**Hand-over after the visit to the youth electronics club**

The club wants one DIY 3D-printed eye-watcher robot for its reception counter. It is a table-top character with ears, a nose, a toothy mouth and feet, and it turns its single flashing eye toward whoever comes up on its left or right. It is a one-off: one this year, with no repeat planned.

What they asked for:

- It must notice a person at 0.75 m and ignore anyone more than 1 m away, because the corridor is busy.
- The eye looks 60° to each side. Going from one side to the other may take half a second at most.
- The space on the counter is 170 mm wide, 180 mm high and 95 mm deep. Members carry it about, so it should stay under 350 g.
- The members program Arduino Uno R3 boards (68.6 × 53.3 mm, 7 to 12 V supply) and will supply one. They also stock 9 V alkaline blocks (6LR61, 48.5 × 26.5 × 17.5 mm). One block must run it for 2 hours.
- A block is changed by hand, without tools. The robot can be switched off with the block in place, and shows from the front that it is on.
- Visitors will touch it. With the body held, it must take 10 N on the eye and 30 N on the nose, both pushed straight back, and 20 N on either ear when it is lifted.
- It stands indoors, but in a sunny window where it may reach 50 °C.
- Material and bought parts should stay below 120 euro, without the Uno.

We are a small prototype shop with a mill, a lathe, a laser cutter, filament and resin printers and an electronics bench. Outside suppliers do sheet metal, nylon powder prints, castings, circuit boards, hobby components and fasteners.

**Design reasoning**

## What the eye and the visitors ask for

The eye must swing 120° in 0.5 s, so it needs at least 240°/s. The paddle and its lamp weigh about 5.5 g and are 20 mm wide. Their inertia is 0.0055 × 0.02² / 12 = 1.8 × 10⁻⁷ kg m². Reaching 545°/s (9.5 rad/s) in 20 ms takes about 0.00009 N m, so speed and a visitor's finger decide the drive, not the paddle's inertia.

The push on the eye is the hard load. It acts at the lamp, 23.75 mm above the foot of the stalk: 10 × 23.75 = 238 N mm.

## Choices that shape the robot

| Question | Taken | Alternative | Why it loses |
|---|---|---|---|
| Who is there? | Two ultrasonic sensors, one per ear | Passive infrared | Gives no distance, so the corridor would trigger it |
| Eye drive | Micro servo, 545°/s | Small geared stepper, about 15 rpm | 90°/s needs 1.3 s for 120° |
| Eye motion | Pan only | Pan and tilt | A second servo costs money and current for a motion nobody asked for |
| Controller and battery | One above the other | Side by side, the Uno crosswise | 75 + 26.5 + 10 for walls + 56 for ears = 167.5 mm, which leaves 2.5 mm of the allowed width for play, ribs and wires |
| Front | Two plates | One plate | Every battery change would open the servo's pocket |
| Printing | Filament | Nylon powder | Bought by volume, about 180 cm³ for the case alone would eat into the 120 euro |

The sensors look 26° forward of straight sideways, which is 64° from straight ahead. The eye's 60° therefore points almost where the ear listens. The firmware accepts echoes under 5 ms: 343 × 0.005 / 2 = 0.86 m.

## One open box, printed on its back

The case is 94 × 124 × 38 mm. Its side walls are 5 mm, its floor 6 mm and its back 4 mm. Battery and power board lie at the bottom, the Uno is above them on foam tape, and the servo sits in the 29.5 mm top block. All of these go in from the front.

PLA softens near 60 °C, too close to a 50 °C window. ABS holds to about 100 °C. Solid, the case would weigh about 180 cm³ × 1.05 = 190 g, more than half the allowance, so it gets sparse infill.

| Piece | Count | Material | Process | What that asks of the shape |
|---|---|---|---|---|
| Case | 1 | ABS | Filament, on its back | Pockets open to the front; brim against warping |
| Nose plate, mouth plate | 1 each | ABS | Filament, flat | Flat backs |
| Eye stalk | 1 | ABS | Filament, solid, on its back | Layers run along the neck |
| Ear | 2 | ABS | Filament, on end | Screw seat starts on the bed |
| Right and left foot | 1 each | ABS | Filament, on the sole | Toes and nails rise upward |
| Power board | 1 | FR4 | Two layers, hand soldered | 26 × 32 mm, on three posts |

## Keeping the eye on a plastic servo

The servo gives 0.04 N m steadily and 0.12 N m stalled. Its own bushes carry the eye. The stalk's socket is 3.9 mm for a 4 mm spline, so the teeth bite. An M2 × 16 steel stud screws 4.5 mm into the spline and is glued 11.5 mm deep in the stalk. If the stud alone took the bending at the spline's end, 10 × 20.25 = 203 N mm on a 1.5 mm core gives about 610 MPa, which a hardened set screw bears. The neck sees about 3 MPa.

The servo must also hold the eye against a push beside the pan axis. At the edge of a 35 mm wide paddle, 10 N would give 10 × 17.5 = 175 N mm. On a lamp whose tip stands 15.1 mm ahead of the axis, it would give 10 × 15.1 × sin 60° = 131 N mm when the eye looks 60° aside. Both exceed the stall torque of 120 N mm, so the eye would be forced round through plastic gears. The paddle is therefore 20 mm wide, and the lamp sits so deep that its tip is 10.1 mm ahead of the axis: 10 × 10 = 100 N mm and 10 × 10.1 × sin 60° = 87 N mm.

The servo slides into a pocket 11.25 mm deep. Its right lug sits in a 2.25 mm slot, because the lead leaves right below it and blocks a screw. The left lug takes an M2 × 12 screw from below into a square nut. A push on the eye pivots the servo about its top rear edge. Its lower edge then presses on the nose plate with at most 10 × 28.25 / 19.8 = 14 N.

## Ears that must survive being lifted

Each sensor hangs on one screw. The can's centre lies 5.6 mm ahead of the screw seat's edge, and the screw 2.5 mm behind that edge, so 20 N pulls the screw with 20 × 5.6 / 2.5 = 45 N. A rib 0.3 mm behind the board stops its free end. The board's holes lie at opposite corners, so one ear design turned over serves both sides.

## Two hours from a 9 V block

The servo is rated to 6 V, so it gets a 5 V step-down regulator on the power board. That board also carries a 0.75 A resettable fuse, a reverse diode, the slide switch and a red flashing lamp that shows through the mouth. When the servo starts, a diode and 2200 µF carry the Uno: 0.11 A × 0.02 s / 2200 µF = 1 V of droop.

The average draw is about 0.14 A. I estimate that the block gives 0.28 Ah at that rate: 0.28 / 0.14 = 2 h.

## Wires that bend at every look

The eye's two wires are fine-stranded silicone flex. They are anchored in hot-melt glue behind the lamp, hang in a slack bow, and run down a groove behind the servo. There they pass 2 mm clear of the stalk's sweep. The sensor wires enter through countersunk 3.2 mm holes. The eye lamp has a smaller plug family than the battery, whose plug can't enter the lamp's socket.

## Building it and getting back in

1. Screw the sensors to the ears and glue the ears to the case.
2. Program the Uno and tape it in. Screw in the power board.
3. Join servo, stud, stalk and lamp, slide them in as one unit and fix the left lug.
4. Plug in the leads and press the battery into its trough under the foam.
5. Fix the nose plate, then the mouth plate, with aluminium foil tape. Glue on the feet and stick a fastener strip under each.

For a new battery, the two lower tapes are peeled back and a finger pulls the block out.

## Check against the brief

| Target | Verdict |
|---|---|
| Notice at 0.75 m, ignore beyond 1 m | To be tested; threshold 0.86 m |
| 60° each way, 120° in 0.5 s | Met: 120 / 545 = 0.22 s |
| 170 × 180 × 95 mm | Met: about 150 × 166 × 83 mm with the switch lever and 4 mm for both halves of the fastener under the feet |
| Under 350 g | Estimated at 293 g; to be weighed |
| Uno and 9 V block | Not met: both fit, but near the block's end the diode and a servo start take the Uno's supply below 7 V. A 5 V step-down regulator of its own, behind the diode and capacitor, must feed its 5 V pin instead. Its room on the power board and its wire to a pin that the sensors already use are still to be worked out, and the whole is to be tested near the block's end |
| 2 h per block | To be tested; no margin |
| Tool-free change, switch, "on" sign | Met: the lower tapes peel by hand, the switch lever stands 2 mm out of the back, and the red lamp sits behind the mouth opening |
| 30 N on the nose | Met: even alone, a strip of the plate 9 mm high and 2.5 mm thick across the 38.5 mm servo opening would see 30 × 10.2 × 28.3 / 38.5 / 9.4 = 24 MPa, and ABS bears about 30 MPa at 50 °C. The servo, 0.13 mm behind the plate, passes the push to the pocket's wall |
| 20 N on an ear | To be tested; the sensor's own joints are unknown |
| 10 N on the eye | To be tested, also at 50 °C, as hot-melt glue backs the lamp. At the paddle's edge, 100 N mm stand against a stall torque of 120 N mm, see below |
| 50 °C | ABS suits it; tapes, fastener strips and hot-melt glue to be tested |
| 120 euro | Not costed; filament prints, a single servo and taped plates serve it |

Weak spots, which stay open until the test or change named is done, or the club, still to be asked, agrees to them:

- At the paddle's edge the servo has only 120 − 100 = 20 N mm to spare, and its stall torque is still to be measured on a nearly empty block. Switched off, it doesn't hold, and a push there turns the eye through the plastic gears; whether they bear that is to be tested too.
- The servo's acetal spline, 4 mm across with a 2 mm thread in it, has a section modulus of 5.9 mm³. At its foot it sees 10 × 24.25 / 5.9 = 41 MPa, and the stud, which ends 0.5 mm below, hardly helps there. Acetal yields near 65 MPa when cool but near 50 MPa at 50 °C, and the teeth add a notch, so this must be tested hot. If spline or gears give way, a servo with metal gears and output must replace this one.
- Standing free, the robot tips backward at less than 2.9 N × 33 / 151 = 0.6 N on the eye. A touch could send it off the counter, so both feet have reclosable fastener strips whose other halves stick to the counter. Tests must show that they withstand a touch, yet let go before a lift puts 20 N on an ear.
- The eye is glued to the servo, so the two are replaced together.
- The Uno's USB socket faces a closed wall. Later changes go through its ICSP header.
- The foil tapes lose grip with repeated peeling and need replacing.
- The layout of the power board, with its large capacitor and the Uno's regulator, is still to be proven. The model has its sockets, switch and lamp, but not yet its fuse, diodes, regulators or capacitors.

The model that follows still has the Uno fed at Vin. This holds up its release, because the brief's supply isn't met with it.

design.py (build123d, millimetres) builds the pieces and their assembly, and ends with product, the parts list, where each made piece names the folder of its shop programs. Its other words: bodies: what moves as one, the first standing still; joins: how the copies of a body hold; joints: a tree, each at 0 in the pose drawn; holds_by: the pair that keeps a setting, or hand, or load; cables: drawn only; order: each copy with the way it comes from, and how far; show: about six seconds of the product at work; in_place: wound, tied or threaded where it sits; yearly: how many are made in a year; spec: the ratings, loads, sizes and flows of such a product; drives: what moves each axis; tools: tool points with their payload. Part 1 of 2:

FILE: design.py
"""The eye watcher: a printed table-top robot that turns its one flashing eye toward whoever its two ears sense."""
import math
from types import SimpleNamespace

from build123d import *


# Case. Heights count from its underside, depths from its open front.
CASE_W, CASE_H, CASE_D, CASE_R = 94, 124, 38, 4.5
SIDE_WALL, BOTTOM_WALL, BACK_WALL, TOP_BLOCK = 5, 6, 4, 29.5
CAVITY_W, CAVITY_TOP, CAVITY_D = CASE_W - 2 * SIDE_WALL, CASE_H - TOP_BLOCK, CASE_D - BACK_WALL
EDGE_BREAK = 0.4
WIRE_HOLE, WIRE_HOLE_DEPTH, WIRE_HOLE_H = 3.2, 15, 71
GLUE_LINE = 0.1  # between ear and case
PIP_D, PIP_H, PIP_PLAY = 5, 1.5, 0.3  # cones that locate ears and feet while their glue sets

# Servo, Futaba S3103, 21.8 x 11 x 19.8. Heights count from the underside of its lugs.
SERVO_L, SERVO_W, SERVO_UP, SERVO_DOWN = 21.8, 11, 6.6, 13.2
SERVO_END = 6.3  # from the output to the nearer end
SERVO_MIDDLE = SERVO_END - SERVO_L / 2
LUG_SPAN, LUG_T, LUG_PITCH, LUG_HOLE = 31, 2, 27, 2
COLLAR_D, COLLAR_H, GEAR_COVER_D, GEAR_COVER_X = 10.8, 4, 5.6, -7.2
SPLINE_D, SPLINE_H, SPLINE_TEETH, SPLINE_ROOT = 4, 4, 21, 2
SPLINE_TOP = SERVO_UP + COLLAR_H + SPLINE_H
HORN_THREAD, HORN_PITCH, HORN_THREAD_L = 2, 0.4, 5.5  # M2 hole for the horn's screw
SERVO_LEAD_DOWN, SERVO_WIRE = 10.3, 1.1

# Servo pocket in the top block
POCKET_PLAY = 0.25
POCKET_D = SERVO_W + POCKET_PLAY
AXIS_X, AXIS_Y = 3.5, POCKET_D / 2
POCKET_RIGHT = AXIS_X + SERVO_END + POCKET_PLAY
POCKET_LEFT = POCKET_RIGHT - SERVO_L - 2 * POCKET_PLAY  # fitted to the servo's long end
SLOT_W, ROOF_H, SHELF_H = 17.5, 118, 111
LUG_SLOT_LEFT, LUG_SLOT_RIGHT = -21, 17
LUG_SLOT_H = LUG_T + POCKET_PLAY  # holds the right lug, under which the servo's lead leaves no way for a screw
LEAD_BAY_RIGHT, LEAD_BAY_TOP, SCREW_BAY_LEFT = 21, 103.5, -17.5
LUG_SCREW_D, LUG_SCREW_PITCH, LUG_SCREW_L, LUG_SCREW_HOLE = 2, 0.4, 12, 2.4  # M2, from below through the left shelf and lug
LUG_SCREW_HEAD_D, LUG_SCREW_HEAD_H, LUG_SCREW_KEY = 3.8, 2, 1.5
LUG_NUT_W, LUG_NUT_T = 4, 1.2  # square, so that the servo's end keeps it from turning
GROOVE_X, GROOVE_W, GROOVE_D = 4.5, 4, 2.4  # takes the eye's wires down behind the servo and clear of the stalk
GROOVE_MOUTH_W, GROOVE_FLARE, GROOVE_EDGE = 8, 8, 1  # it flares toward the top, where the wires swing
GRIP_W, GRIP_L, GRIP_H = 3.6, 8, 107  # foam on the servo's back that holds the wires on the groove's floor

# Face plates and their tapes
PLATE_T, MOUTH_PLATE_H, SEAM = 2.5, 52, 0.2
NOSE_PLATE_H = CASE_H - MOUTH_PLATE_H - SEAM
NOSE = [(-16, 42), (9.5, 41), (-9.5, 57.5)]
NOSE_H, BALL_D, BALL_AT = 5.5, 13, (-7.3, 47)
UPPER_LIP = [(-38, 31.5), (-31.5, 36), (-21, 31), (-16, 36), (-13.5, 28), (-5, 36), (-1.5, 32.5), (5, 36), (11.5, 30), (15.5, 34), (23, 27), (32, 36)]
LOWER_LIP = [(34.5, 27), (31, 20), (29.5, 24), (22.5, 17.5), (16, 23), (9.5, 17.5), (5, 26), (-4.5, 17.5), (-4.5, 26), (-15.5, 21), (-21, 24), (-25.5, 16.5),
             (-31, 22), (-28.5, 24.5), (-28.5, 26.5)]
TAPE_T, TAPE_W, TAPE_LAP, TAPE_MARGIN = 0.1, 19, 6, 1  # the lower two peel back to change the battery
NOSE_TAPE_L, MOUTH_TAPE_L = 67, 48

# Eye stalk
PADDLE_W, PADDLE_H, PADDLE_R, EYE_T, EYE_EDGE = 20, 26.5, 5, 8, 1.5  # narrow, so that the servo can hold it against a push on its edge
STALK_W, STALK_L, STALK_ROOT_R, STALK_CHAMFER, STALK_GAP = 8, 10.5, 0.5, 1, 0.5
EYEBALL_D, PUPIL_H = 12.4, STALK_L + PADDLE_H / 2
SOCKET_D, SOCKET_DEPTH = 3.9, 3.5  # tight on the servo's spline, which bottoms in it
STUD_L, STUD_IN, STUD_KEY = 16, 4.5, 0.9  # steel stud in place of the horn's screw: it holds the eye down and takes its bending
STUD_BORE, STUD_BORE_DEPTH = 2.1, 16.5  # the stud is glued in
LED_BORE, LED_SEAT, LED_SHOULDER = 6.3, 4.9, 6.5  # for a 5 mm (T-1 3/4) lamp, pushed in from behind
FLUTES, FLUTE_D, FLUTE_DEPTH = 6, 1.6, 0.3  # leave ribs in the lamp's seat, which give instead of splitting the eyeball
PAN = 60

# 5 mm lamps
LED_D, LED_L, LED_FLANGE_D, LED_FLANGE_T, LED_LEG_D = 5, 8.6, 5.8, 1, 0.5
EYE_LEG_PITCH, EYE_LEG_L = 1.8, 4
EYE_LEGS = [(-EYE_LEG_PITCH, 1), (0, EYE_LEG_L), (EYE_LEG_PITCH, EYE_LEG_L)]  # place and length; the third leg is cut off
LEG_SLEEVE_D, LEG_SLEEVE_L, LEG_SLEEVE_LAP = 1.4, 6, 3  # it laps over the wire's insulation
LEG_SLEEVES = [(x, 0, LEG_SLEEVE_L - LEG_SLEEVE_LAP - length) for x, length in EYE_LEGS[1:]]
POTTING_D = 6.25  # hot-melt glue behind the eye lamp backs its flange and anchors its wires

# Ears. The right one carries its screw at the bottom; the left one is the same piece turned over.
EAR_L, EAR_BASE, EAR_OUT, EAR_MID_H = 46, 19.5, 16.5, 72.5
EAR_LAND = 0.8  # the wedge's sharp edges are left two beads wide
EAR_RIDGE_R = 0.6
EAR_PIP_PITCH, EAR_PIP_DEPTH = 30, 7
BOSS_D, BOSS_L, PILOT_D, PILOT_MOUTH, PILOT_DEPTH = 5, 5, 1.7, 2.4, 7  # seat for the sensor's screw
REST_L, REST_W, REST_Y, REST_GAP = 39, 2, 6, 0.3  # rib just behind the sensor's board, clear of its chips, that takes a push on the cans
SENSOR_ANGLE, SENSOR_OUT, SENSOR_AHEAD = 26, 12.5, 12.5  # middle of the board's back, from the case's side and back

# Ultrasonic sensor, Parallax PING
PITCH = 2.54
SENSOR_L, SENSOR_W, PCB_T = 45.7, 21.3, 1.6
SENSOR_HOLE, SENSOR_HOLE_AT = 3.1, (20.3, 8.1)
CAN_D, CAN_H, CAN_PITCH, CAN_MOUTH, CAN_RECESS, SCREEN_T = 16, 12, 25.7, 13.2, 1, 0.4
CAN_HOLLOW, CAN_LEDGE, CONE_D, CONE_H, CONE_HUB_D = 5, 0.4, 7, 2.5, 1.6  # the transducer's cone, behind its gauze
GAUZE_PITCH, GAUZE_MESH = 1.3, 0.8
PIN_D, SENSOR_HEADER_Y, SENSOR_PIN_RISE, SENSOR_PIN_L = 0.64, -8.6, 1.3, 7
SENSOR_CHIPS = [(-12, 0, 8.7, 3.9), (0, 2, 4.9, 3.9), (11, -1, 8.7, 3.9)]  # x, y, length, width on its back
SCREW_D, SCREW_L, SCREW_HEAD_D, SCREW_HEAD_H = 2.2, 8, 4.2, 1.8
WIRE_SAG = 1.5  # of its three wires, on their way to the case

# Right foot, as it lies under the case: x, y and radius of each corner
SOLE_T, FOOT_EDGE = 3, 1.5
SOLE = [(57.5, -7.5, 3), (62.5, -8.5, 3), (65, -13, 4), (62, -17, 3), (55.5, -15.5, 0.5),  # little toe
        (61.5, -20, 4), (61.5, -26.5, 5), (54.5, -30, 6), (45.5, -23, 0.5),  # middle toe
        (51, -30.5, 10), (54, -39, 4), (47, -43.5, 7), (36.5, -38.5, 8), (32.5, -29.5, 10), (23, -18.5, 10),  # big toe and ball
        (6, 25, 14), (24, 39, 16), (42, 32, 16)]  # heel
NAILS = [(44, -34.5, 13, 9, -55), (54.5, -23.5, 9, 6, -30), (60, -13, 4.5, 4, -30)]  # x, y, length, width, direction
NAIL_H, NAIL_SLOPE = 1.75, 0.7
FOOT_PIPS = [(35, 7), (26, 28)]
STRIP_W, STRIP_L, STRIP_T, STRIP_AT, STRIP_TURN = 20, 52, 2, (31, 5.5), 15  # fastener under the sole, from ball to heel; its other half is on the counter
FOOT_T = SOLE_T + STRIP_T  # the case's underside stands this high

# Controller, Arduino Uno R3, from its lower left corner; on foam tape at the back wall
UNO_AT, FOAM_T, UNO_PAD = (-31.5, 40.5), 2, (50, 25)
UNO_OUTLINE = [(0, 0), (66, 0), (66, 2.5), (68.6, 5.1), (68.6, 37.8), (66, 40.4), (66, 51.8), (64.5, 53.3), (0, 53.3)]
UNO_HOLES, UNO_HOLE = [(14, 2.5), (15.2, 50.8), (66, 7.6), (66, 35.6)], 3.2
UNO_TOP_ROW, UNO_LOW_ROW, UNO_HEADER_H = 50.8, 2.54, 8.5
UNO_HEADERS = [(18.8, UNO_TOP_ROW, 10), (45.72, UNO_TOP_ROW, 8), (27.94, UNO_LOW_ROW, 8), (50.8, UNO_LOW_ROW, 6)]  # first pin, row, pins
SIGNAL_PINS = {"D9": (0, 8), "D7": (1, 0), "D5": (1, 2)}  # header, pin
SUPPLY_HEADER, SUPPLY_PINS = 2, {"NC": 0, "5V": 4, "GND1": 5, "GND2": 6, "VIN": 7}  # one plug covers this header; a key blocks its unused socket
SUPPLY_WAYS = UNO_HEADERS[SUPPLY_HEADER][2]
UNO_CHIPS = [(46.4, 16.4, 35.5, 10, 7.5), (20, 35, 5, 5, 1), (7.5, 18, 6.5, 3.5, 1.6), (65, 28, 5, 7.6, 2.5)]  # x, y, length, width, height
UNO_JACK, UNO_USB = (5, 7.6, 13.6, 9, 11), (1.9, 38.1, 16.2, 12, 11)
UNO_CRYSTAL, UNO_RESET, UNO_CAPACITORS = (19, 26, 11, 4.5, 3.5), (6, 49, 6, 6, 3.5), [(18, 9), (25, 9)]

# Power board: fuse, reverse diode, switch, the servo's 5 V regulator, the controller's reservoir, both lamp branches and the heartbeat lamp.
BOARD_W, BOARD_H, BOARD_R, BOARD_AT = 26, 32, 1, (-28.4, 23.5)
BOARD_SCREWS, BOARD_HOLE, POST_D, POST_H, POST_PILOT_DEPTH = [(-10, -12.5), (10, -12.5), (1.3, 12.5)], 2.4, 5.5, 6, 7.5  # on posts of the back wall
LINK_AT, BATTERY_SOCKET_AT, EYE_SOCKET_AT, SERVO_HEADER_AT, HEART_AT = (-7, 12.5), (8.3, 12.5), (-8.2, 5.1), (7.8, 5.1), (-0.3, 4.5)
LEAD_HOLE, EYE_SOCKET_HOLE, LEAD_L = 1, 0.8, 2.6

SWITCH_AT, SWITCH_L, SWITCH_W, SWITCH_H, SWITCH_PLAY = (0, -11.5), 12.7, 6.9, 8, 0.3
LEVER_L, LEVER_W, LEVER_OUT, LEVER_ROOT, LEVER_TRAVEL, LEVER_ROOM = 4, 3, 4, 1, 4, 1
SWITCH_PITCH, SWITCH_PIN, SWITCH_PIN_L, SWITCH_HOLE = 4.7, (1.2, 0.4), 3.2, 1.6

# Plugs and sockets (JST XH and PH, Futaba J), jumper pins and splices
# The eye lamp has the smaller PH, whose socket the battery's plug can't enter. A housing's middle lies by its offset from its row of pins.
XH = SimpleNamespace(pitch=2.5, margin=2.45, width=5.75, height=7, wall=0.8, floor=2, plug_height=7.8, offset=-0.5, pin=PIN_D)
PH = SimpleNamespace(pitch=2, margin=1.95, width=4.5, height=6, wall=0.5, floor=1.2, plug_height=6.8, offset=-0.55, pin=0.5)
PLUG_KEY, PLUG_PLAY = 1.2, 0.1
CONTACT_L = 6.5
HEADER_H, HEADER_PIN_L, SERVO_PLUG_H, SERVO_PLUG_W = 2.5, 6, 14, 2.7
JUMPER_D, JUMPER_L, SPLICE_D, SPLICE_L = 2.4, 8, 2.6, 12
WRAP_WIRE, JUMPER_WIRE, BATTERY_WIRE = 0.5, 1.2, 1.4
FLEX_WIRE = 1  # 28 AWG, fine strands in silicone: the eye's two wires, which bend at every look
PULSE_Y, HARNESS_Y, GROUND_Y = 2, 9.5, 18  # depths at which the wires cross the cavity, one behind the other
LOW_RUN_Z, HIGH_RUN_Z, SERVO_DROP_X, EYE_DROP_X = 45.2, 46.6, 16.8, -29  # ways between battery bay and controller, and down from servo and eye
EYE_WIRE_Y = POCKET_D + GROOVE_D - FLEX_WIRE / 2
SLACK_X, SLACK_Z = 26.5, 64  # spare loop of the battery's leads

# 9 V battery (IEC 6LR61) with its snap clip, lying across behind the mouth
BATTERY_W, BATTERY_D, BATTERY_CASE, BATTERY_L, BATTERY_AT = 26.5, 17.5, 46, 48.5, (-12.5, 10.5)
TERMINAL_PITCH, STUD_D, CROWN_D = 12.7, 5.8, 8.6
CRIMP_AT, CRIMP_W, CRIMP_DEPTH = 1.5, 0.6, 0.25  # groove beside the rolled rim at each end of its jacket
CLIP_L, CLIP_W, CLIP_T, CLIP_LEAD_PITCH = 26, 13, 5.5, 2

CRADLE_W, CRADLE_DEPTH, CRADLE_PLAY = 15.3, 1, 0.4
CRADLE_LEFT, CRADLE_RIGHT = BATTERY_AT[0] - CRADLE_PLAY, BATTERY_AT[0] + BATTERY_CASE + CLIP_T + CRADLE_PLAY
BAY_X, BAY_W, BAY_WALL, BAY_FRONT = BATTERY_AT[0] + BATTERY_CASE / 2, 26, 2.5, 9
STOP_T, STOP_H, LIP_GAP = 2, 12, 1.5  # a stop at each end; the ledge's two lips let the battery rise just out of the trough
CUSHION_W, CUSHION_D, CUSHION_BEVEL, CUSHION_GAP, CUSHION_BITE = 20, 10, 2, 5.2, 0.3  # a strip 8 thick, squeezed by 35%
BATTERY_TOP = BOTTOM_WALL - CRADLE_DEPTH + BATTERY_W
LEDGE_H = BATTERY_TOP + CUSHION_GAP

STANDING = (Align.CENTER, Align.CENTER, Align.MIN)
HANGING = (Align.CENTER, Align.CENTER, Align.MAX)
LOW_EDGE = (Align.CENTER, Align.MIN)

# The sensor's seat in the ear's own coordinates: x down the ear, y to the rear, z out from the case
SENSOR_SEAT = Location((0, -SENSOR_AHEAD, SENSOR_OUT), (SENSOR_ANGLE, 0, 0))
SCREW_SEAT = SENSOR_SEAT * Pos(*SENSOR_HOLE_AT)


def row(count, pitch):
    """Places of a row of pins along x, about its middle."""
    return [((k - (count - 1) / 2) * pitch, 0) for k in range(count)]


def on_board(at):
    """A place on the power board as the case has it: across, and up from its underside."""
    return BOARD_AT[0] + at[0], BOARD_AT[1] + at[1]


LUG_HOLES = [(SERVO_MIDDLE + x, 0) for x, _ in row(2, LUG_PITCH)]
LUG_SCREW_X = LUG_HOLES[0][0]
POSTS = [(*on_board(at), BACK_WALL + POST_H) for at in BOARD_SCREWS]


# ---------------------------------------------------------------- printed pieces

def make_case():
    """Lies on its back: y runs up the robot, z to its open front."""
    front, back_wall = Plane.XY.offset(CASE_D), Plane.XY.offset(BACK_WALL)
    with BuildPart() as case:
        with BuildSketch():
            RectangleRounded(CASE_W, CASE_H, CASE_R, align=LOW_EDGE)
        extrude(amount=CASE_D)
        chamfer(case.faces().sort_by(Axis.Z)[0].edges(), EDGE_BREAK)
        with BuildSketch(front):  # cavity
            with Locations((0, BOTTOM_WALL)):
                Rectangle(CAVITY_W, CAVITY_TOP - BOTTOM_WALL, align=LOW_EDGE)
        extrude(amount=-CAVITY_D, mode=Mode.SUBTRACT)
        with BuildSketch(front):  # servo pocket: lead bay, tooth, lug slot, top slot, roof, lug slot, screw bay
            Polygon((LEAD_BAY_RIGHT, CAVITY_TOP), (LEAD_BAY_RIGHT, LEAD_BAY_TOP), (POCKET_RIGHT, LEAD_BAY_TOP), (POCKET_RIGHT, SHELF_H),
                    (LUG_SLOT_RIGHT, SHELF_H), (LUG_SLOT_RIGHT, SHELF_H + LUG_SLOT_H), (POCKET_RIGHT, SHELF_H + LUG_SLOT_H),
                    (POCKET_RIGHT, CASE_H), (POCKET_RIGHT - SLOT_W, CASE_H), (POCKET_RIGHT - SLOT_W, ROOF_H),
                    (LUG_SLOT_LEFT, ROOF_H), (LUG_SLOT_LEFT, SHELF_H), (POCKET_LEFT, SHELF_H), (POCKET_LEFT, LEAD_BAY_TOP),
                    (SCREW_BAY_LEFT, LEAD_BAY_TOP), (SCREW_BAY_LEFT, CAVITY_TOP), align=None)
        extrude(amount=-POCKET_D, mode=Mode.SUBTRACT)
        mouth = [e for e in case.faces().sort_by(Axis.Z)[-1].edges()
                 if abs(e.center().X) < CAVITY_W / 2 + 1 and BOTTOM_WALL - 1 < e.center().Y < CASE_H - 1]
        chamfer(mouth, EDGE_BREAK)  # lead-in for servo and boards
        with Locations(Location((AXIS_X + LUG_SCREW_X, LEAD_BAY_TOP, CASE_D - AXIS_Y), (90, 0, 0))):
            Hole(LUG_SCREW_HOLE / 2, SHELF_H - LEAD_BAY_TOP)
        with BuildSketch(front.offset(-POCKET_D)):  # wire groove, open to the top
            with Locations((GROOVE_X, CAVITY_TOP)):
                Rectangle(GROOVE_W, TOP_BLOCK, align=LOW_EDGE)
            with Locations((GROOVE_X, CASE_H)):
                Polygon((-GROOVE_W / 2, -GROOVE_FLARE), (GROOVE_W / 2, -GROOVE_FLARE), (GROOVE_MOUTH_W / 2, 0), (-GROOVE_MOUTH_W / 2, 0), align=None)
        extrude(amount=-GROOVE_D, mode=Mode.SUBTRACT)
        chamfer(case.edges().sort_by_distance((GROOVE_X, CASE_H, CASE_D - POCKET_D - GROOVE_D))[0], GROOVE_EDGE)
        with BuildSketch(Plane.YZ.offset(CRADLE_LEFT)):  # battery bay: trough
            with Locations((BOTTOM_WALL, CASE_D - BATTERY_AT[1])):
                Polygon((0, CRADLE_W / 2 + CRADLE_DEPTH), (-CRADLE_DEPTH, CRADLE_W / 2), (-CRADLE_DEPTH, -CRADLE_W / 2), (0, -CRADLE_W / 2 - CRADLE_DEPTH), align=None)
        extrude(amount=CRADLE_RIGHT - CRADLE_LEFT, mode=Mode.SUBTRACT)
        with BuildSketch(back_wall):  # end stops, and the ledge with its lips
            with Locations((CRADLE_LEFT, BOTTOM_WALL)):
                Rectangle(STOP_T, STOP_H, align=(Align.MAX, Align.MIN))
            with Locations((CRADLE_RIGHT, BOTTOM_WALL)):
                Rectangle(CAVITY_W / 2 - CRADLE_RIGHT, STOP_H, align=(Align.MIN, Align.MIN))
            with Locations((BAY_X, BATTERY_TOP + LIP_GAP)):
                Rectangle(BAY_W, CUSHION_GAP - LIP_GAP + BAY_WALL, align=LOW_EDGE)
                Rectangle(BAY_W - 2 * BAY_WALL, CUSHION_GAP - LIP_GAP, align=LOW_EDGE, mode=Mode.SUBTRACT)
        extrude(amount=CAVITY_D - BAY_FRONT)
        tips = case.edges().filter_by_position(Axis.Z, CASE_D - BAY_FRONT - 0.01, CASE_D - BAY_FRONT + 0.01)
        chamfer([e for e in tips if e.center().Y > BOTTOM_WALL + 0.01 and e.center().X < CAVITY_W / 2 - 0.01], EDGE_BREAK)  # lead-in for the battery
        with BuildSketch(back_wall):  # ribs behind the battery, which also carry the ledge
            with Locations(*[(BAY_X + x, BOTTOM_WALL) for x, _ in row(2, BAY_W - BAY_WALL)]):
                Rectangle(BAY_WALL, LEDGE_H - BOTTOM_WALL, align=LOW_EDGE)
        extrude(amount=CAVITY_D - BATTERY_AT[1] - BATTERY_D / 2 - CRADLE_PLAY)
        with Locations(*POSTS):  # posts of the power board
            Cylinder(POST_D / 2, POST_H, align=HANGING)
            CounterSinkHole(PILOT_D / 2, PILOT_MOUTH / 2, POST_PILOT_DEPTH, 90)
        with Locations((*on_board(SWITCH_AT), BACK_WALL + POST_H)):  # seat for the switch, and the slot for its lever
            Box(SWITCH_L + 2 * SWITCH_PLAY, SWITCH_W + 2 * SWITCH_PLAY, SWITCH_H + POCKET_PLAY, align=HANGING, mode=Mode.SUBTRACT)
            Box(LEVER_L + LEVER_TRAVEL + LEVER_ROOM, LEVER_W + LEVER_ROOM, BACK_WALL + POST_H, align=HANGING, mode=Mode.SUBTRACT)
        floor = case.edges().filter_by(GeomType.LINE).filter_by_position(Axis.Z, BACK_WALL - 0.01, BACK_WALL + 0.01)
        chamfer([e for e in floor if math.dist(on_board(SWITCH_AT), (e.center().X, e.center().Y)) < SWITCH_L / 2 + 1], EDGE_BREAK)  # lead-in for the switch
        with Locations(*[Location((side * CASE_W / 2, WIRE_HOLE_H, CASE_D - WIRE_HOLE_DEPTH), (0, side * 90, 0)) for side in (-1, 1)]):
            CounterSinkHole(WIRE_HOLE / 2, WIRE_HOLE / 2 + EDGE_BREAK, SIDE_WALL, 90)  # the sensor's wires bend over this edge
        ear_seats = [Location((side * CASE_W / 2, EAR_MID_H + along, EAR_PIP_DEPTH), (0, -side * 90, 0))
                     for side in (-1, 1) for along, _ in row(2, EAR_PIP_PITCH)]
        foot_seats = [Location((side * x, 0, CASE_D - y), (-90, 0, 0)) for side in (-1, 1) for x, y in FOOT_PIPS]
        with Locations(*ear_seats, *foot_seats):
            Cone(PIP_D / 2 + PIP_PLAY, PIP_D / 2 - PIP_H, PIP_H + PIP_PLAY, align=STANDING, mode=Mode.SUBTRACT)
    return case.part


def make_nose_plate():
    with BuildPart() as plate:
        with BuildSketch() as outline:
            Rectangle(CASE_W, NOSE_PLATE_H, align=LOW_EDGE)
            fillet(outline.vertices().group_by(Axis.Y)[-1], CASE_R)
        extrude(amount=PLATE_T)
        chamfer(plate.faces().sort_by(Axis.Z)[-1].edges(), EDGE_BREAK)
        with BuildSketch(Plane.XY.offset(PLATE_T)):
            Polygon(*NOSE, align=None)
        extrude(amount=NOSE_H)
        with Locations((*BALL_AT, PLATE_T + NOSE_H)):
            Sphere(BALL_D / 2)
    return plate.part


def make_mouth_plate():
    with BuildPart() as plate:
        with BuildSketch() as outline:
            Rectangle(CASE_W, MOUTH_PLATE_H, align=LOW_EDGE)
            fillet(outline.vertices().group_by(Axis.Y)[0], CASE_R)
        extrude(amount=PLATE_T)
        chamfer(plate.faces().sort_by(Axis.Z)[-1].edges(), EDGE_BREAK)
        with BuildSketch():
            Polygon(*reversed(UPPER_LIP + LOWER_LIP), align=None)
        extrude(amount=PLATE_T, mode=Mode.SUBTRACT)
    return plate.part


def make_eye_stalk():
    """Lies on its back: y runs up from the foot of the stalk, z the way it looks."""
    with BuildPart() as eye:
        with BuildSketch() as outline:
            with Locations((0, PUPIL_H)):
                RectangleRounded(PADDLE_W, PADDLE_H, PADDLE_R)
            Rectangle(STALK_W, STALK_L, align=LOW_EDGE)
            fillet([v for v in outline.vertices() if abs(v.Y - STALK_L) < 0.01 and abs(v.X) < STALK_W / 2 + 0.01], STALK_ROOT_R)
        extrude(amount=EYE_T)
        fillet(eye.faces().sort_by(Axis.Z)[-1].edges().sort_by(Axis.Y)[1:], EYE_EDGE)
        chamfer(eye.faces().sort_by(Axis.Z)[0].edges().sort_by(Axis.Y)[1:], STALK_CHAMFER)  # lets the stalk turn in its slot
        with Locations((0, PUPIL_H, EYE_T)):
            Sphere(EYEBALL_D / 2)
        with BuildSketch(Plane.YZ):  # lamp bore: lead-in, room for the flange, shoulder, seat
            with Locations((PUPIL_H, 0)):
                Polygon((0, 0), (LED_BORE / 2 + EDGE_BREAK, 0), (LED_BORE / 2, EDGE_BREAK), (LED_BORE / 2, LED_SHOULDER - (LED_BORE - LED_FLANGE_D) / 2),
                        (LED_SEAT / 2, LED_SHOULDER + (LED_FLANGE_D - LED_SEAT) / 2), (LED_SEAT / 2, EYE_T + EYEBALL_D), (0, EYE_T + EYEBALL_D), align=None)
        revolve(axis=Axis((0, PUPIL_H, 0), (0, 0, 1)), mode=Mode.SUBTRACT)
        with BuildSketch(Plane.XY.offset(LED_SHOULDER)):
            with Locations((0, PUPIL_H)):
                with PolarLocations(LED_SEAT / 2 + FLUTE_DEPTH - FLUTE_D / 2, FLUTES):
                    Circle(FLUTE_D / 2)
        extrude(amount=EYEBALL_D, mode=Mode.SUBTRACT)
        with Locations(Location((0, 0, EYE_T / 2), (90, 0, 0))):  # spline socket, and the stud's bore above it
            CounterSinkHole(SOCKET_D / 2, SOCKET_D / 2 + EDGE_BREAK, SOCKET_DEPTH, 90)
            Hole(STUD_BORE / 2, STUD_BORE_DEPTH)
    return eye.part


def make_ear():
    """A wedge with its glued face on z = 0 and its tall side on y = 0."""
    with BuildPart() as ear:
        with BuildSketch(Plane.YZ) as wedge:
            Polygon((-EAR_BASE, 0), (0, 0), (0, EAR_OUT), (-EAR_LAND, EAR_OUT), (-EAR_BASE, EAR_LAND), align=None)
            fillet(wedge.vertices().sort_by_distance((0, EAR_OUT, 0))[0], EAR_RIDGE_R)
        extrude(amount=EAR_L / 2, both=True)
        with BuildSketch(Plane(SENSOR_SEAT * Plane.YZ.offset(EAR_L / 2).location)):  # rib; its rear flank slopes, so that no crevice is left
            with Locations((REST_Y, -REST_GAP)):
                Polygon((-REST_W / 2, 0), (-REST_W / 2, -BOSS_L), ((REST_W + BOSS_L) / 2, -BOSS_L), (REST_W / 2, 0), align=None)
        extrude(amount=-REST_L)
        with Locations(SCREW_SEAT):
            Cylinder(BOSS_D / 2, BOSS_L, align=HANGING)
            Box(EAR_L / 2 - SENSOR_HOLE_AT[0], BOSS_D, BOSS_L, align=(Align.MIN, Align.CENTER, Align.MAX))  # runs out to the ear's end
            Cylinder(PILOT_D / 2, PILOT_DEPTH, align=HANGING, mode=Mode.SUBTRACT)
            Cone(PILOT_D / 2, PILOT_MOUTH / 2, (PILOT_MOUTH - PILOT_D) / 2, align=HANGING, mode=Mode.SUBTRACT)
        with Locations(*[(x, -EAR_PIP_DEPTH) for x, _ in row(2, EAR_PIP_PITCH)]):
            Cone(PIP_D / 2 - PIP_H, PIP_D / 2, PIP_H, align=HANGING)
    return ear.part


def make_right_foot():
    with BuildPart() as foot:
        with BuildSketch() as sole:
            Polygon(*[(x, y) for x, y, _ in reversed(SOLE)], align=None)
            for x, y, radius in SOLE:
                fillet(sole.vertices().sort_by_distance((x, y, 0))[0], radius)
        extrude(amount=SOLE_T)
        fillet(foot.faces().sort_by(Axis.Z)[-1].edges(), FOOT_EDGE)
        for x, y, length, width, direction in NAILS:  # each nail is a pad that rises out of its toe
            for height, grown in ((SOLE_T - FOOT_EDGE, NAIL_SLOPE), (SOLE_T + NAIL_H, 0)):
                with BuildSketch(Plane.XY.offset(height)):
                    with Locations((x, y)):
                        Ellipse(length / 2 + grown, width / 2 + grown, rotation=direction)
            loft()
        fillet([e for face in foot.faces().group_by(Axis.Z)[-1] for e in face.edges()], NAIL_SLOPE)
        with Locations(*[(x, y, SOLE_T) for x, y in FOOT_PIPS]):
            Cone(PIP_D / 2, PIP_D / 2 - PIP_H, PIP_H, align=STANDING)
    return foot.part


def make_left_foot():
    with BuildPart() as foot:
        mirror(make_right_foot(), about=Plane.YZ)
    return foot.part


# ---------------------------------------------------------------- power board

def board_pins(at, count, pitch):
    """Where the pins of a part in a row lie on the power board."""
    return [(at[0] + x, at[1]) for x, _ in row(count, pitch)]


def make_power_board():
    with BuildPart() as board:
        with BuildSketch():
            RectangleRounded(BOARD_W, BOARD_H, BOARD_R)
            with Locations(*board_pins(LINK_AT, 3, XH.pitch), *board_pins(BATTERY_SOCKET_AT, 2, XH.pitch),
                           *board_pins(SERVO_HEADER_AT, 3, PITCH), *board_pins(HEART_AT, 2, PITCH)):
                Circle(LEAD_HOLE / 2, mode=Mode.SUBTRACT)
            with Locations(*board_pins(EYE_SOCKET_AT, 2, PH.pitch)):
                Circle(EYE_SOCKET_HOLE / 2, mode=Mode.SUBTRACT)
            with Locations(*board_pins(SWITCH_AT, 3, SWITCH_PITCH)):
                Circle(SWITCH_HOLE / 2, mode=Mode.SUBTRACT)
            with Locations(*BOARD_SCREWS):
                Circle(BOARD_HOLE / 2, mode=Mode.SUBTRACT)
        extrude(amount=PCB_T)
    return board.part


# ---------------------------------------------------------------- bought units

def make_servo_case():
    with BuildPart() as servo:
        with BuildSketch(Plane.XY.offset(-SERVO_DOWN)):
            with Locations((SERVO_MIDDLE, 0)):
                RectangleRounded(SERVO_L, SERVO_W, 0.8)
        extrude(amount=SERVO_DOWN + SERVO_UP)
        for height in (3.5, 4.5 - SERVO_DOWN):  # seams of lid and floor
            with BuildSketch(Plane.XY.offset(height)):
                with Locations((SERVO_MIDDLE, 0)):
                    Rectangle(SERVO_L, SERVO_W)
                    RectangleRounded(SERVO_L - 0.5, SERVO_W - 0.5, 0.6, mode=Mode.SUBTRACT)
            extrude(amount=0.25, mode=Mode.SUBTRACT)
        with BuildSketch():  # lugs
            with Locations((SERVO_MIDDLE, 0)):
                RectangleRounded(LUG_SPAN, SERVO_W, 1.5)
            with Locations(*LUG_HOLES):
                Circle(LUG_HOLE / 2, mode=Mode.SUBTRACT)
        extrude(amount=LUG_T)
        with BuildSketch(Plane.XY.offset(SERVO_UP)):  # covers of the output gear and its pinion
            Circle(COLLAR_D / 2)
            with Locations((GEAR_COVER_X, 0)):
                Circle(GEAR_COVER_D / 2)
        extrude(amount=COLLAR_H)
        with Locations((0, 0, SERVO_UP + COLLAR_H)):
            Hole(SPLINE_D / 2 + 0.05, SPLINE_ROOT)
    return servo.part


def make_servo_output():
    with BuildPart() as output:
        with Locations((0, 0, SPLINE_TOP)):
            Cylinder(SPLINE_D / 2, SPLINE_H + SPLINE_ROOT, align=HANGING)
            with PolarLocations(SPLINE_D / 2, SPLINE_TEETH):
                Box(0.4, 0.25, SOCKET_DEPTH, align=HANGING, mode=Mode.SUBTRACT)
            Hole(HORN_THREAD / 2, HORN_THREAD_L)
    return output.part


def make_eye_stud():
    with BuildPart() as stud:
        Cylinder(HORN_THREAD / 2, STUD_L, align=HANGING)
        chamfer(stud.edges().filter_by(GeomType.CIRCLE), 0.25)
        with BuildSketch():
            RegularPolygon(STUD_KEY / 2, 6, major_radius=False)
        extrude(amount=-1.7, mode=Mode.SUBTRACT)
    return stud.part


def make_lug_screw():
    with BuildPart() as screw:
        Cylinder(LUG_SCREW_D / 2, LUG_SCREW_L, align=HANGING)
        Cylinder(LUG_SCREW_HEAD_D / 2, LUG_SCREW_HEAD_H, align=STANDING)
        chamfer([screw.edges().filter_by(GeomType.CIRCLE).sort_by(Axis.Z)[end] for end in (0, -1)], 0.2)
        with BuildSketch(Plane.XY.offset(LUG_SCREW_HEAD_H)):
            RegularPolygon(LUG_SCREW_KEY / 2, 6, major_radius=False)
        extrude(amount=-1.1, mode=Mode.SUBTRACT)
    return screw.part


def make_lug_nut():
    with BuildPart() as nut:
        Box(LUG_NUT_W, LUG_NUT_W, LUG_NUT_T, align=STANDING)
        Hole(LUG_SCREW_D / 2)
    return nut.part


def make_switch_body():
    with BuildPart() as body:
        Box(SWITCH_L - 0.4, SWITCH_W - 0.4, SWITCH_H, align=STANDING)  # base
        with Locations((0, 0, SWITCH_H)):
            Box(SWITCH_L, SWITCH_W, SWITCH_H - 0.8, align=HANGING)  # steel frame folded round it
            Box(LEVER_L + LEVER_TRAVEL + 0.2, LEVER_W + 0.2, LEVER_ROOT, align=HANGING, mode=Mode.SUBTRACT)
        with Locations(*row(3, SWITCH_PITCH)):
            Box(*SWITCH_PIN, SWITCH_PIN_L, align=HANGING)
    return body.part


def make_switch_lever():
    """At the end of its travel where the robot runs."""
    with BuildPart() as lever:
        with Locations((LEVER_TRAVEL / 2, 0, SWITCH_H + LEVER_OUT)):
            Box(LEVER_L, LEVER_W, LEVER_OUT + LEVER_ROOT - 0.05, align=HANGING)
        chamfer(lever.faces().sort_by(Axis.Z)[-1].edges(), EDGE_BREAK)
    return lever.part


def make_sensor_board():
    with BuildPart() as board:
        with BuildSketch():
            Rectangle(SENSOR_L, SENSOR_W)
            with Locations(SENSOR_HOLE_AT, (-SENSOR_HOLE_AT[0], -SENSOR_HOLE_AT[1])):
                Circle(SENSOR_HOLE / 2, mode=Mode.SUBTRACT)
        extrude(amount=PCB_T)
        for x, y, length, width in SENSOR_CHIPS:
            with Locations((x, y)):
                Box(length, width, 1.5, align=HANGING)
        with Locations((0, 5, PCB_T)):  # activity lamp
            Box(3.2, 1.6, 0.8, align=STANDING)
    return board.part


def make_sensor_can():
    with BuildPart() as can:
        Cylinder(CAN_D / 2, CAN_H, align=STANDING)
        fillet(can.edges().filter_by(GeomType.CIRCLE), 0.7)
        with Locations((0, 0, CAN_H)):
            CounterSinkHole(CAN_MOUTH / 2, CAN_MOUTH / 2 + 0.3, CAN_RECESS, 90)
            Hole(CAN_MOUTH / 2 - CAN_LEDGE, CAN_HOLLOW)
        with Locations((0, 0, CAN_H - CAN_HOLLOW)):
            Cone(CONE_D / 4, CONE_D / 2, CONE_H, align=STANDING)
        with Locations((0, 0, CAN_H - CAN_HOLLOW + CONE_H)):
            Cone(CONE_HUB_D / 2, CONE_D / 2 - CAN_LEDGE, CONE_H / 2, align=HANGING, mode=Mode.SUBTRACT)
    return can.part


def make_sensor_screen():
    with BuildPart() as screen:
        with BuildSketch():
            Circle(CAN_MOUTH / 2)
            count = int(CAN_MOUTH / GAUZE_PITCH)
            with Locations(*[at for at in GridLocations(GAUZE_PITCH, GAUZE_PITCH, count, count) if at.position.length < CAN_MOUTH / 2 - GAUZE_MESH]):
                Rectangle(GAUZE_MESH, GAUZE_MESH, mode=Mode.SUBTRACT)
        extrude(amount=SCREEN_T)
    return screen.part


def make_sensor_header():
    with BuildPart() as header:
        Box(3 * PITCH, PITCH, HEADER_H, align=STANDING)
        with Locations(*[Location((x, 0, SENSOR_PIN_RISE), (90, 0, 0)) for x, _ in row(3, PITCH)]):
            Box(PIN_D, PIN_D, PITCH, align=STANDING, mode=Mode.SUBTRACT)
    return header.part


def make_sensor_pin():
    """A square post with the turns of its wire wrap."""
    with BuildPart() as pin:
        Box(PIN_D, PIN_D, SENSOR_PIN_L, align=STANDING)
        with Locations((0, 0, PITCH)):
            Cylinder(0.65, 3, align=STANDING)
    return pin.part


def make_sensor_screw():
    with BuildPart() as screw:
        with BuildSketch(Plane.XZ) as half:
            Polygon((0, -SCREW_L), (0.2, -SCREW_L), (SCREW_D / 2, 1.8 - SCREW_L), (SCREW_D / 2, 0), (SCREW_HEAD_D / 2, 0),
                    (SCREW_HEAD_D / 2, SCREW_HEAD_H), (0, SCREW_HEAD_H), align=None)
            fillet(half.vertices().group_by(Axis.X)[-1].sort_by(Axis.Y)[-1], 1)
        revolve(axis=Axis.Z)
        with Locations((0, 0, SCREW_HEAD_H)):  # cross recess
            for turn in (0, 90):
                Box(2.2, 0.5, 1, rotation=(0, 0, turn), align=HANGING, mode=Mode.SUBTRACT)
    return screw.part


def lamp(legs):
    """A 5 mm lamp with its flange on z = 0, and legs given as place and length."""
    with BuildPart() as led:
        Cylinder(LED_FLANGE_D / 2, LED_FLANGE_T, align=STANDING)
        Cylinder(LED_D / 2, LED_L - LED_D / 2, align=STANDING)
        with Locations((0, 0, LED_L - LED_D / 2)):
            Sphere(LED_D / 2)
        for x, length in legs:
            with Locations((x, 0)):
                Cylinder(LED_LEG_D / 2, length, align=HANGING)
    return led.part


def make_eye_led():
    return lamp(EYE_LEGS)


def make_heart_led():
    return lamp([(x, LEAD_L) for x, _ in row(2, PITCH)])


def make_leg_sleeve():
    with BuildPart() as sleeve:
        Cylinder(LEG_SLEEVE_D / 2, LEG_SLEEVE_L, align=HANGING)
        Hole(LED_LEG_D / 2 - 0.02)  # shrunk onto the leg
        with Locations((0, 0, -LEG_SLEEVE_L)):
            Cylinder(FLEX_WIRE / 2, LEG_SLEEVE_LAP, align=STANDING, mode=Mode.SUBTRACT)
    return sleeve.part


def make_lamp_potting():
    """Fills the bore from the lamp's flange to the back of the paddle."""
    with BuildPart() as glue:
        Cylinder(POTTING_D / 2, LED_SHOULDER - LED_FLANGE_T, align=HANGING)
        for x, length in EYE_LEGS:
            with Locations((x, 0)):
                Cylinder(LED_LEG_D / 2, length, align=HANGING, mode=Mode.SUBTRACT)
        with Locations(*LEG_SLEEVES):
            Cylinder(LEG_SLEEVE_D / 2, LEG_SLEEVE_L, align=HANGING, mode=Mode.SUBTRACT)
    return glue.part


def make_controller_board():
    with BuildPart() as board:
        with BuildSketch():
            Polygon(*UNO_OUTLINE, align=None)
            with Locations(*UNO_HOLES):
                Circle(UNO_HOLE / 2, mode=Mode.SUBTRACT)
        extrude(amount=PCB_T)
    return board.part


def make_controller_headers():
    """The black parts: four socket strips, the chips and the supply jack."""
    with BuildPart() as parts:
        for first, y, count in UNO_HEADERS:
            with Locations((first + (count - 1) * PITCH / 2, y, UNO_HEADER_H)):
                Box(count * PITCH, PITCH, UNO_HEADER_H, align=HANGING)
                with Locations(*row(count, PITCH)):
                    Hole(PIN_D / 2, CONTACT_L)
        for x, y, *size in (*UNO_CHIPS, UNO_JACK):
            with Locations((x, y)):
                Box(*size, align=STANDING)
        x, y, length, _, height = UNO_JACK
        with Locations(Location((x - length / 2, y, 0.6 * height), (0, -90, 0))):
            Hole(3.2, 9)
    return parts.part


def make_controller_shells():
    """The bright parts: USB-B socket, crystal, reset button and two capacitors."""
    with BuildPart() as parts:
        for x, y, *size in (UNO_USB, UNO_CRYSTAL, UNO_RESET):
            with Locations((x, y)):
                Box(*size, align=STANDING)
        x, y, length, _, height = UNO_USB
        with Locations((x - length / 2, y, height / 2)):
            Box(9, 8.5, 7.8, align=(Align.MIN, Align.CENTER, Align.CENTER), mode=Mode.SUBTRACT)
        with Locations(*UNO_CAPACITORS):
            Cylinder(3.15, 5.5, align=STANDING)
    return parts.part


def jst_socket(series, ways):
    length = (ways - 1) * series.pitch + 2 * series.margin
    with BuildPart() as socket:
        with Locations((0, series.offset)):
            Box(length, series.width, series.height, align=STANDING)
        with Locations((0, series.offset, series.floor)):
            Box(length - 2 * series.wall, series.width - 2 * series.wall, series.height, align=STANDING, mode=Mode.SUBTRACT)
            with Locations((0, series.width / 2)):  # slot for the plug's key
                Box(PLUG_KEY, series.width, series.height, align=STANDING, mode=Mode.SUBTRACT)
        with Locations(*[(x, 0, -LEAD_L) for x, _ in row(ways, series.pitch)]):
            Cylinder(series.pin / 2, LEAD_L + series.height - 0.5, align=STANDING)
    return socket.part


def jst_plug(series, ways):
    length = (ways - 1) * series.pitch + 2 * (series.margin - series.wall - PLUG_PLAY)
    with BuildPart() as plug:
        with Locations((0, series.offset)):
            Box(length, series.width - 2 * (series.wall + PLUG_PLAY), series.plug_height, align=STANDING)
            chamfer(plug.faces().sort_by(Axis.Z)[0].edges(), EDGE_BREAK)
            Box(PLUG_KEY - 2 * PLUG_PLAY, series.width / 2, series.plug_height, align=(Align.CENTER, Align.MIN, Align.MIN))  # key
        with Locations(*row(ways, series.pitch)):
            Cylinder(series.pin / 2, series.height - series.floor, align=STANDING, mode=Mode.SUBTRACT)
    return plug.part


def make_two_way_socket():
    return jst_socket(XH, 2)


def make_two_way_plug():
    return jst_plug(XH, 2)


def make_eye_socket():
    return jst_socket(PH, 2)


def make_eye_plug():
    return jst_plug(PH, 2)


def make_link_socket():
    return jst_socket(XH, 3)


def make_link_plug():
    return jst_plug(XH, 3)


def make_servo_header():
    with BuildPart() as header:
        Box(3 * PITCH, PITCH, HEADER_H, align=STANDING)
        with Locations((0, -PITCH / 2 - 0.6)):  # wall that meets the key rib of a plug turned the wrong way
            Box(3 * PITCH, 0.8, HEADER_H + HEADER_PIN_L, align=STANDING)
            Box(3 * PITCH, 1.4, HEADER_H, align=STANDING)
        with Locations(*[(x, 0, -LEAD_L) for x, _ in row(3, PITCH)]):
            Cylinder(PIN_D / 2, LEAD_L + HEADER_H + HEADER_PIN_L, align=STANDING)
    return header.part


def make_servo_plug():
    with BuildPart() as plug:
        Box(3 * PITCH + 0.3, SERVO_PLUG_W, SERVO_PLUG_H, align=STANDING)
        with Locations((1.4 * PITCH, SERVO_PLUG_W / 2)):  # key rib on the signal side
            Box(0.8, 2, SERVO_PLUG_H, align=STANDING)
        with Locations(*row(3, PITCH)):
            Cylinder(PIN_D / 2, CONTACT_L, align=STANDING, mode=Mode.SUBTRACT)
    return plug.part


def make_jumper_pin():
    with BuildPart() as pin:
        Cylinder(JUMPER_D / 2, JUMPER_L, align=STANDING)
        Cylinder(PIN_D / 2, HEADER_PIN_L, align=HANGING)
    return pin.part


def make_supply_plug():
    """A pin strip as long as the controller's supply header, without the pin over the key."""
    with BuildPart() as plug:
        Box(SUPPLY_WAYS * PITCH, PITCH, JUMPER_L, align=STANDING)
        with Locations(*[at for k, at in enumerate(row(SUPPLY_WAYS, PITCH)) if k != SUPPLY_PINS["NC"]]):
            Cylinder(PIN_D / 2, HEADER_PIN_L, align=HANGING)
    return plug.part


def make_header_key():
    with BuildPart() as key:
        Cylinder(PIN_D / 2, CONTACT_L, align=HANGING)
    return key.part


def make_splice():
    with BuildPart() as splice:
        Cylinder(SPLICE_D / 2, SPLICE_L, align=STANDING)
        fillet(splice.edges().filter_by(GeomType.CIRCLE), 0.5)
    return splice.part


def make_battery():
    with BuildPart() as battery:
        with BuildSketch():
            RectangleRounded(BATTERY_W, BATTERY_D, 2.2)
        extrude(amount=BATTERY_CASE)
        chamfer(battery.faces().filter_by(Plane.XY).edges(), 0.5)
        for height in (CRIMP_AT, BATTERY_CASE - CRIMP_AT):
            with BuildSketch(Plane.XY.offset(height)):
                Rectangle(BATTERY_W, BATTERY_D)
                RectangleRounded(BATTERY_W - 2 * CRIMP_DEPTH, BATTERY_D - 2 * CRIMP_DEPTH, 2.2 - CRIMP_DEPTH, mode=Mode.SUBTRACT)
            extrude(amount=CRIMP_W / 2, both=True, mode=Mode.SUBTRACT)
        for (x, _), across in zip(row(2, TERMINAL_PITCH), (CROWN_D, STUD_D)):  # minus, plus
            with Locations((x, 0, BATTERY_CASE)):
                Cylinder(across / 2, BATTERY_L - BATTERY_CASE, align=STANDING)
    return battery.part


def make_battery_clip():
    with BuildPart() as clip:
        with BuildSketch():
            RectangleRounded(CLIP_L, CLIP_W, 4)
        extrude(amount=CLIP_T)
        fillet(clip.faces().sort_by(Axis.Z)[-1].edges(), 1.2)
        for (x, _), across in zip(row(2, TERMINAL_PITCH), (CROWN_D, STUD_D)):
            with Locations((x, 0)):
                Cylinder(across / 2 - 0.03, BATTERY_L - BATTERY_CASE + 0.2, align=STANDING, mode=Mode.SUBTRACT)
    return clip.part


def tape(length):
    """Foil folded round an edge along z: its lap on the face runs toward -x, its lap on the side toward +y."""
    with BuildPart() as foil:
        with BuildSketch():
            Polygon((-TAPE_LAP, -TAPE_T), (TAPE_T, -TAPE_T), (TAPE_T, TAPE_W - TAPE_LAP), (0, TAPE_W - TAPE_LAP), (0, 0), (-TAPE_LAP, 0), align=None)
        extrude(amount=length / 2, both=True)
    return foil.part


def make_nose_tape():
    return tape(NOSE_TAPE_L)


def make_mouth_tape():
    return tape(MOUTH_TAPE_L)


def make_foot_strip():
    """Hangs from its adhesive face."""
    with BuildPart() as strip:
        Box(STRIP_W, STRIP_L, STRIP_T, align=HANGING)
    return strip.part


def make_controller_pad():
    with BuildPart() as foam:
        Box(*UNO_PAD, FOAM_T, align=STANDING)
    return foam.part


def make_battery_cushion():
    """Hangs from its adhesive face, drawn as squeezed; its front edge is cut to a bevel that leads the battery in."""
    with BuildPart() as foam:
        Box(CUSHION_W, CUSHION_D, CUSHION_GAP + CUSHION_BITE, align=(Align.CENTER, Align.MIN, Align.MAX))
        chamfer(foam.faces().sort_by(Axis.Z)[0].edges().sort_by(Axis.Y)[0], CUSHION_BEVEL)
    return foam.part


def make_wire_grip():
    """Stuck on by its face at y = 0, with the dents that the two wires press into it."""
    with BuildPart() as foam:
        with BuildSketch():
            Rectangle(GRIP_W, FOAM_T, align=LOW_EDGE)
            with Locations(*[(x, EYE_WIRE_Y - AXIS_Y - SERVO_W / 2) for x, _ in row(2, EYE_LEG_PITCH)]):
                Circle(FLEX_WIRE / 2, mode=Mode.SUBTRACT)
        extrude(amount=GRIP_L / 2, both=True)
    return foam.part


# ---------------------------------------------------------------- places in the robot

def facing(x, depth, height):
    """A place whose z looks forward and whose y points up; height counts from the case's underside."""
    return Location((x, depth, FOOT_T + height), (90, 0, 0))


def both_sides(right, height):
    """A place on the right, and the same turned over to the left about the given height."""
    return [right, Pos(0, 0, FOOT_T + height) * Rot(0, 180, 0) * Pos(0, 0, -FOOT_T - height) * right]


def uno_socket(header, pin):
    """The mouth of a socket of the controller."""
    first, y, _ = UNO_HEADERS[header]
    return UNO * Pos(first + pin * PITCH, y, PCB_T + UNO_HEADER_H)

SERVO = Pos(AXIS_X, AXIS_Y, FOOT_T + SHELF_H)
STALK_FOOT_H = SHELF_H + SERVO_UP + COLLAR_H + STALK_GAP
EYE = facing(AXIS_X, AXIS_Y + EYE_T / 2, STALK_FOOT_H)
EYE_LED = EYE * Pos(0, PUPIL_H, LED_SHOULDER - LED_FLANGE_T)
EARS = both_sides(Location((CASE_W / 2 + GLUE_LINE, CASE_D, FOOT_T + EAR_MID_H), (0, 90, 0)), EAR_MID_H)
SENSORS = [ear * SENSOR_SEAT for ear in EARS]
CANS = [sensor * Pos(x, 0, PCB_T) for sensor in SENSORS for x, _ in row(2, CAN_PITCH)]
SENSOR_PINS = [sensor * Location((x, SENSOR_HEADER_Y, PCB_T + SENSOR_PIN_RISE), (90, 0, 0)) for sensor in SENSORS for x, _ in row(3, PITCH)]  # GND, 5V, SIG
UNO = facing(UNO_AT[0], CAVITY_D - FOAM_T, UNO_AT[1])
UNO_SOCKETS = {name: uno_socket(*pin) for name, pin in SIGNAL_PINS.items()} | {name: uno_socket(SUPPLY_HEADER, pin) for name, pin in SUPPLY_PINS.items()}
BOARD = facing(BOARD_AT[0], CAVITY_D - POST_H, BOARD_AT[1])
SWITCH = BOARD * Pos(*SWITCH_AT) * Rot(180, 0, 0)
LINK, BATTERY_SOCKET, EYE_SOCKET, SERVO_HEADER, HEART = [
    BOARD * Pos(*at, PCB_T) for at in (LINK_AT, BATTERY_SOCKET_AT, EYE_SOCKET_AT, SERVO_HEADER_AT, HEART_AT)]
BATTERY = Location((*BATTERY_AT, FOOT_T + BATTERY_TOP - BATTERY_W / 2), (0, 90, 0))
CLIP = BATTERY * Pos(0, 0, BATTERY_CASE)
FOOT_STRIPS = [Location((side * STRIP_AT[0], STRIP_AT[1], STRIP_T), (0, 0, side * STRIP_TURN)) for side in (1, -1)]
NOSE_TAPE_H, MOUTH_TAPE_H = MOUTH_PLATE_H + TAPE_MARGIN + NOSE_TAPE_L / 2, MOUTH_PLATE_H - TAPE_MARGIN - MOUTH_TAPE_L / 2

# Splices between the sensors' wire-wrap wires and their jumpers; z points from the jumper to the thin wire
SPLICES = {"D9": Location((-12, HARNESS_Y, 88), (0, -90, 0)), "D7": Location((20, HARNESS_Y, 68), (0, 90, 0)),
           "5V": Pos(0, HARNESS_Y, 59), "GND1": Pos(9, HARNESS_Y, 57)}

if __name__ == "__main__":
    sensor_board, sensor_can, sensor_screen, sensor_header, sensor_pin = (
        make_sensor_board(), make_sensor_can(), make_sensor_screen(), make_sensor_header(), make_sensor_pin())
    ear, sensor_screw, leg_sleeve, jumper_pin, splice = make_ear(), make_sensor_screw(), make_leg_sleeve(), make_jumper_pin(), make_splice()
    nose_tape, mouth_tape, foot_strip = make_nose_tape(), make_mouth_tape(), make_foot_strip()
    assembly = Compound(children=[
        facing(0, CASE_D, 0) * make_case(),  # Case-1
        facing(0, 0, MOUTH_PLATE_H + SEAM) * make_nose_plate(),  # Nose plate-1
        facing(0, 0, 0) * make_mouth_plate(),  # Mouth plate-1
        *[at * nose_tape for at in both_sides(Pos(CASE_W / 2, -PLATE_T, FOOT_T + NOSE_TAPE_H), NOSE_TAPE_H)],  # Nose tape
        *[at * mouth_tape for at in both_sides(Pos(CASE_W / 2, -PLATE_T, FOOT_T + MOUTH_TAPE_H), MOUTH_TAPE_H)],  # Mouth tape
        Pos(0, 0, STRIP_T) * make_right_foot(),  # Right foot-1
        Pos(0, 0, STRIP_T) * make_left_foot(),  # Left foot-1
        *[at * foot_strip for at in FOOT_STRIPS],  # Foot strip
        SERVO * make_servo_case(),  # Servo case-1
        SERVO * make_servo_output(),  # Servo output-1
        SERVO * Location((LUG_SCREW_X, 0, LEAD_BAY_TOP - SHELF_H), (180, 0, 0)) * make_lug_screw(),  # Lug screw-1
        SERVO * Pos(LUG_SCREW_X, 0, LUG_T) * make_lug_nut(),  # Lug nut-1
        Pos(GROOVE_X, AXIS_Y + SERVO_W / 2, FOOT_T + GRIP_H) * make_wire_grip(),  # Wire grip-1
        SERVO * Pos(0, 0, SPLINE_TOP - STUD_IN + STUD_L) * make_eye_stud(),  # Eye stud-1
        EYE * make_eye_stalk(),  # Eye stalk-1
        EYE_LED * make_eye_led(),  # Eye LED-1
        *[EYE_LED * Pos(*at) * leg_sleeve for at in LEG_SLEEVES],  # Leg sleeve
        EYE_LED * make_lamp_potting(),  # Lamp potting-1
        *[at * ear for at in EARS],  # Ear
        *[at * sensor_board for at in SENSORS],  # Sensor board
        *[at * sensor_can for at in CANS],  # Sensor can
        *[at * Pos(0, 0, CAN_H - CAN_RECESS) * sensor_screen for at in CANS],  # Sensor screen
        *[at * Pos(0, SENSOR_HEADER_Y, PCB_T) * sensor_header for at in SENSORS],  # Sensor header
        *[at * sensor_pin for at in SENSOR_PINS],  # Sensor pin
        *[at * SCREW_SEAT * Pos(0, 0, PCB_T) * sensor_screw for at in EARS],  # Sensor screw
        UNO * Pos(UNO_OUTLINE[1][0] / 2, UNO_OUTLINE[-1][1] / 2, -FOAM_T) * make_controller_pad(),  # Controller pad-1
        UNO * make_controller_board(),  # Controller board-1
        UNO * Pos(0, 0, PCB_T) * make_controller_headers(),  # Controller headers-1
        UNO * Pos(0, 0, PCB_T) * make_controller_shells(),  # Controller shells-1
        *[UNO_SOCKETS[name] * jumper_pin for name in SIGNAL_PINS],  # Jumper pin
        UNO_SOCKETS["NC"] * make_header_key(),  # Header key-1
        uno_socket(SUPPLY_HEADER, (SUPPLY_WAYS - 1) / 2) * make_supply_plug(),  # Supply plug-1
        *[at * splice for at in SPLICES.values()],  # Splice
        BOARD * make_power_board(),  # Power board-1
        *[BOARD * Pos(*at, PCB_T) * sensor_screw for at in BOARD_SCREWS],  # Board screw
        SWITCH * make_switch_body(),  # Switch body-1
        SWITCH * make_switch_lever(),  # Switch lever-1
        HEART * make_heart_led(),  # Heart LED-1
        BATTERY_SOCKET * make_two_way_socket(),  # Two-way socket-1
        BATTERY_SOCKET * Pos(0, 0, XH.floor) * make_two_way_plug(),  # Two-way plug-1
        EYE_SOCKET * make_eye_socket(),  # Eye socket-1
        EYE_SOCKET * Pos(0, 0, PH.floor) * make_eye_plug(),  # Eye plug-1
        LINK * make_link_socket(),  # Link socket-1
        LINK * Pos(0, 0, XH.floor) * make_link_plug(),  # Link plug-1
        SERVO_HEADER * make_servo_header(),  # Servo header-1
        SERVO_HEADER * Pos(0, 0, HEADER_H) * make_servo_plug(),  # Servo plug-1
        Pos(BAY_X, BAY_FRONT + EDGE_BREAK, FOOT_T + LEDGE_H) * make_battery_cushion(),  # Battery cushion-1
        BATTERY * make_battery(),  # Battery-1
        CLIP * make_battery_clip(),  # Battery clip-1
    ])


# ---------------------------------------------------------------- wiring

def wire(d, colour, corners, moving=0):
    """A wire along straight runs, its corners bent to a little over three diameters; its first corners may ride on the eye."""
    points = [Vector(p) for p in corners]
    ways = [(b - a).normalized() for a, b in zip(points, points[1:])]
    spots = [(0, points[0], ways[0])]
    for k, (before, after) in enumerate(zip(ways, ways[1:]), 1):
        setback = max(3.2 * d, 2) * math.tan(math.radians(before.get_angle(after)) / 2)
        spots += [(k, points[k] - before * setback, before), (k, points[k] + after * setback, after)]
    spots.append((len(ways), points[-1], ways[-1]))
    return {"d": d, "finish": colour + " plastic", "through": [["eye" if k < moving else "frame", list(p), list(way)] for k, p, way in spots]}


def spot(place, x=0, y=0, z=0):
    return (place * Pos(x, y, z)).position


def ahead(point, depth):
    """The point moved straight forward or back to the given depth."""
    return Vector(point.X, depth, point.Z)


def contacts(socket, series, ways):
    """Where the wires leave the plug in a JST socket, from left to right."""
    return [spot(socket, x, 0, series.floor + series.plug_height) for x, _ in row(ways, series.pitch)]
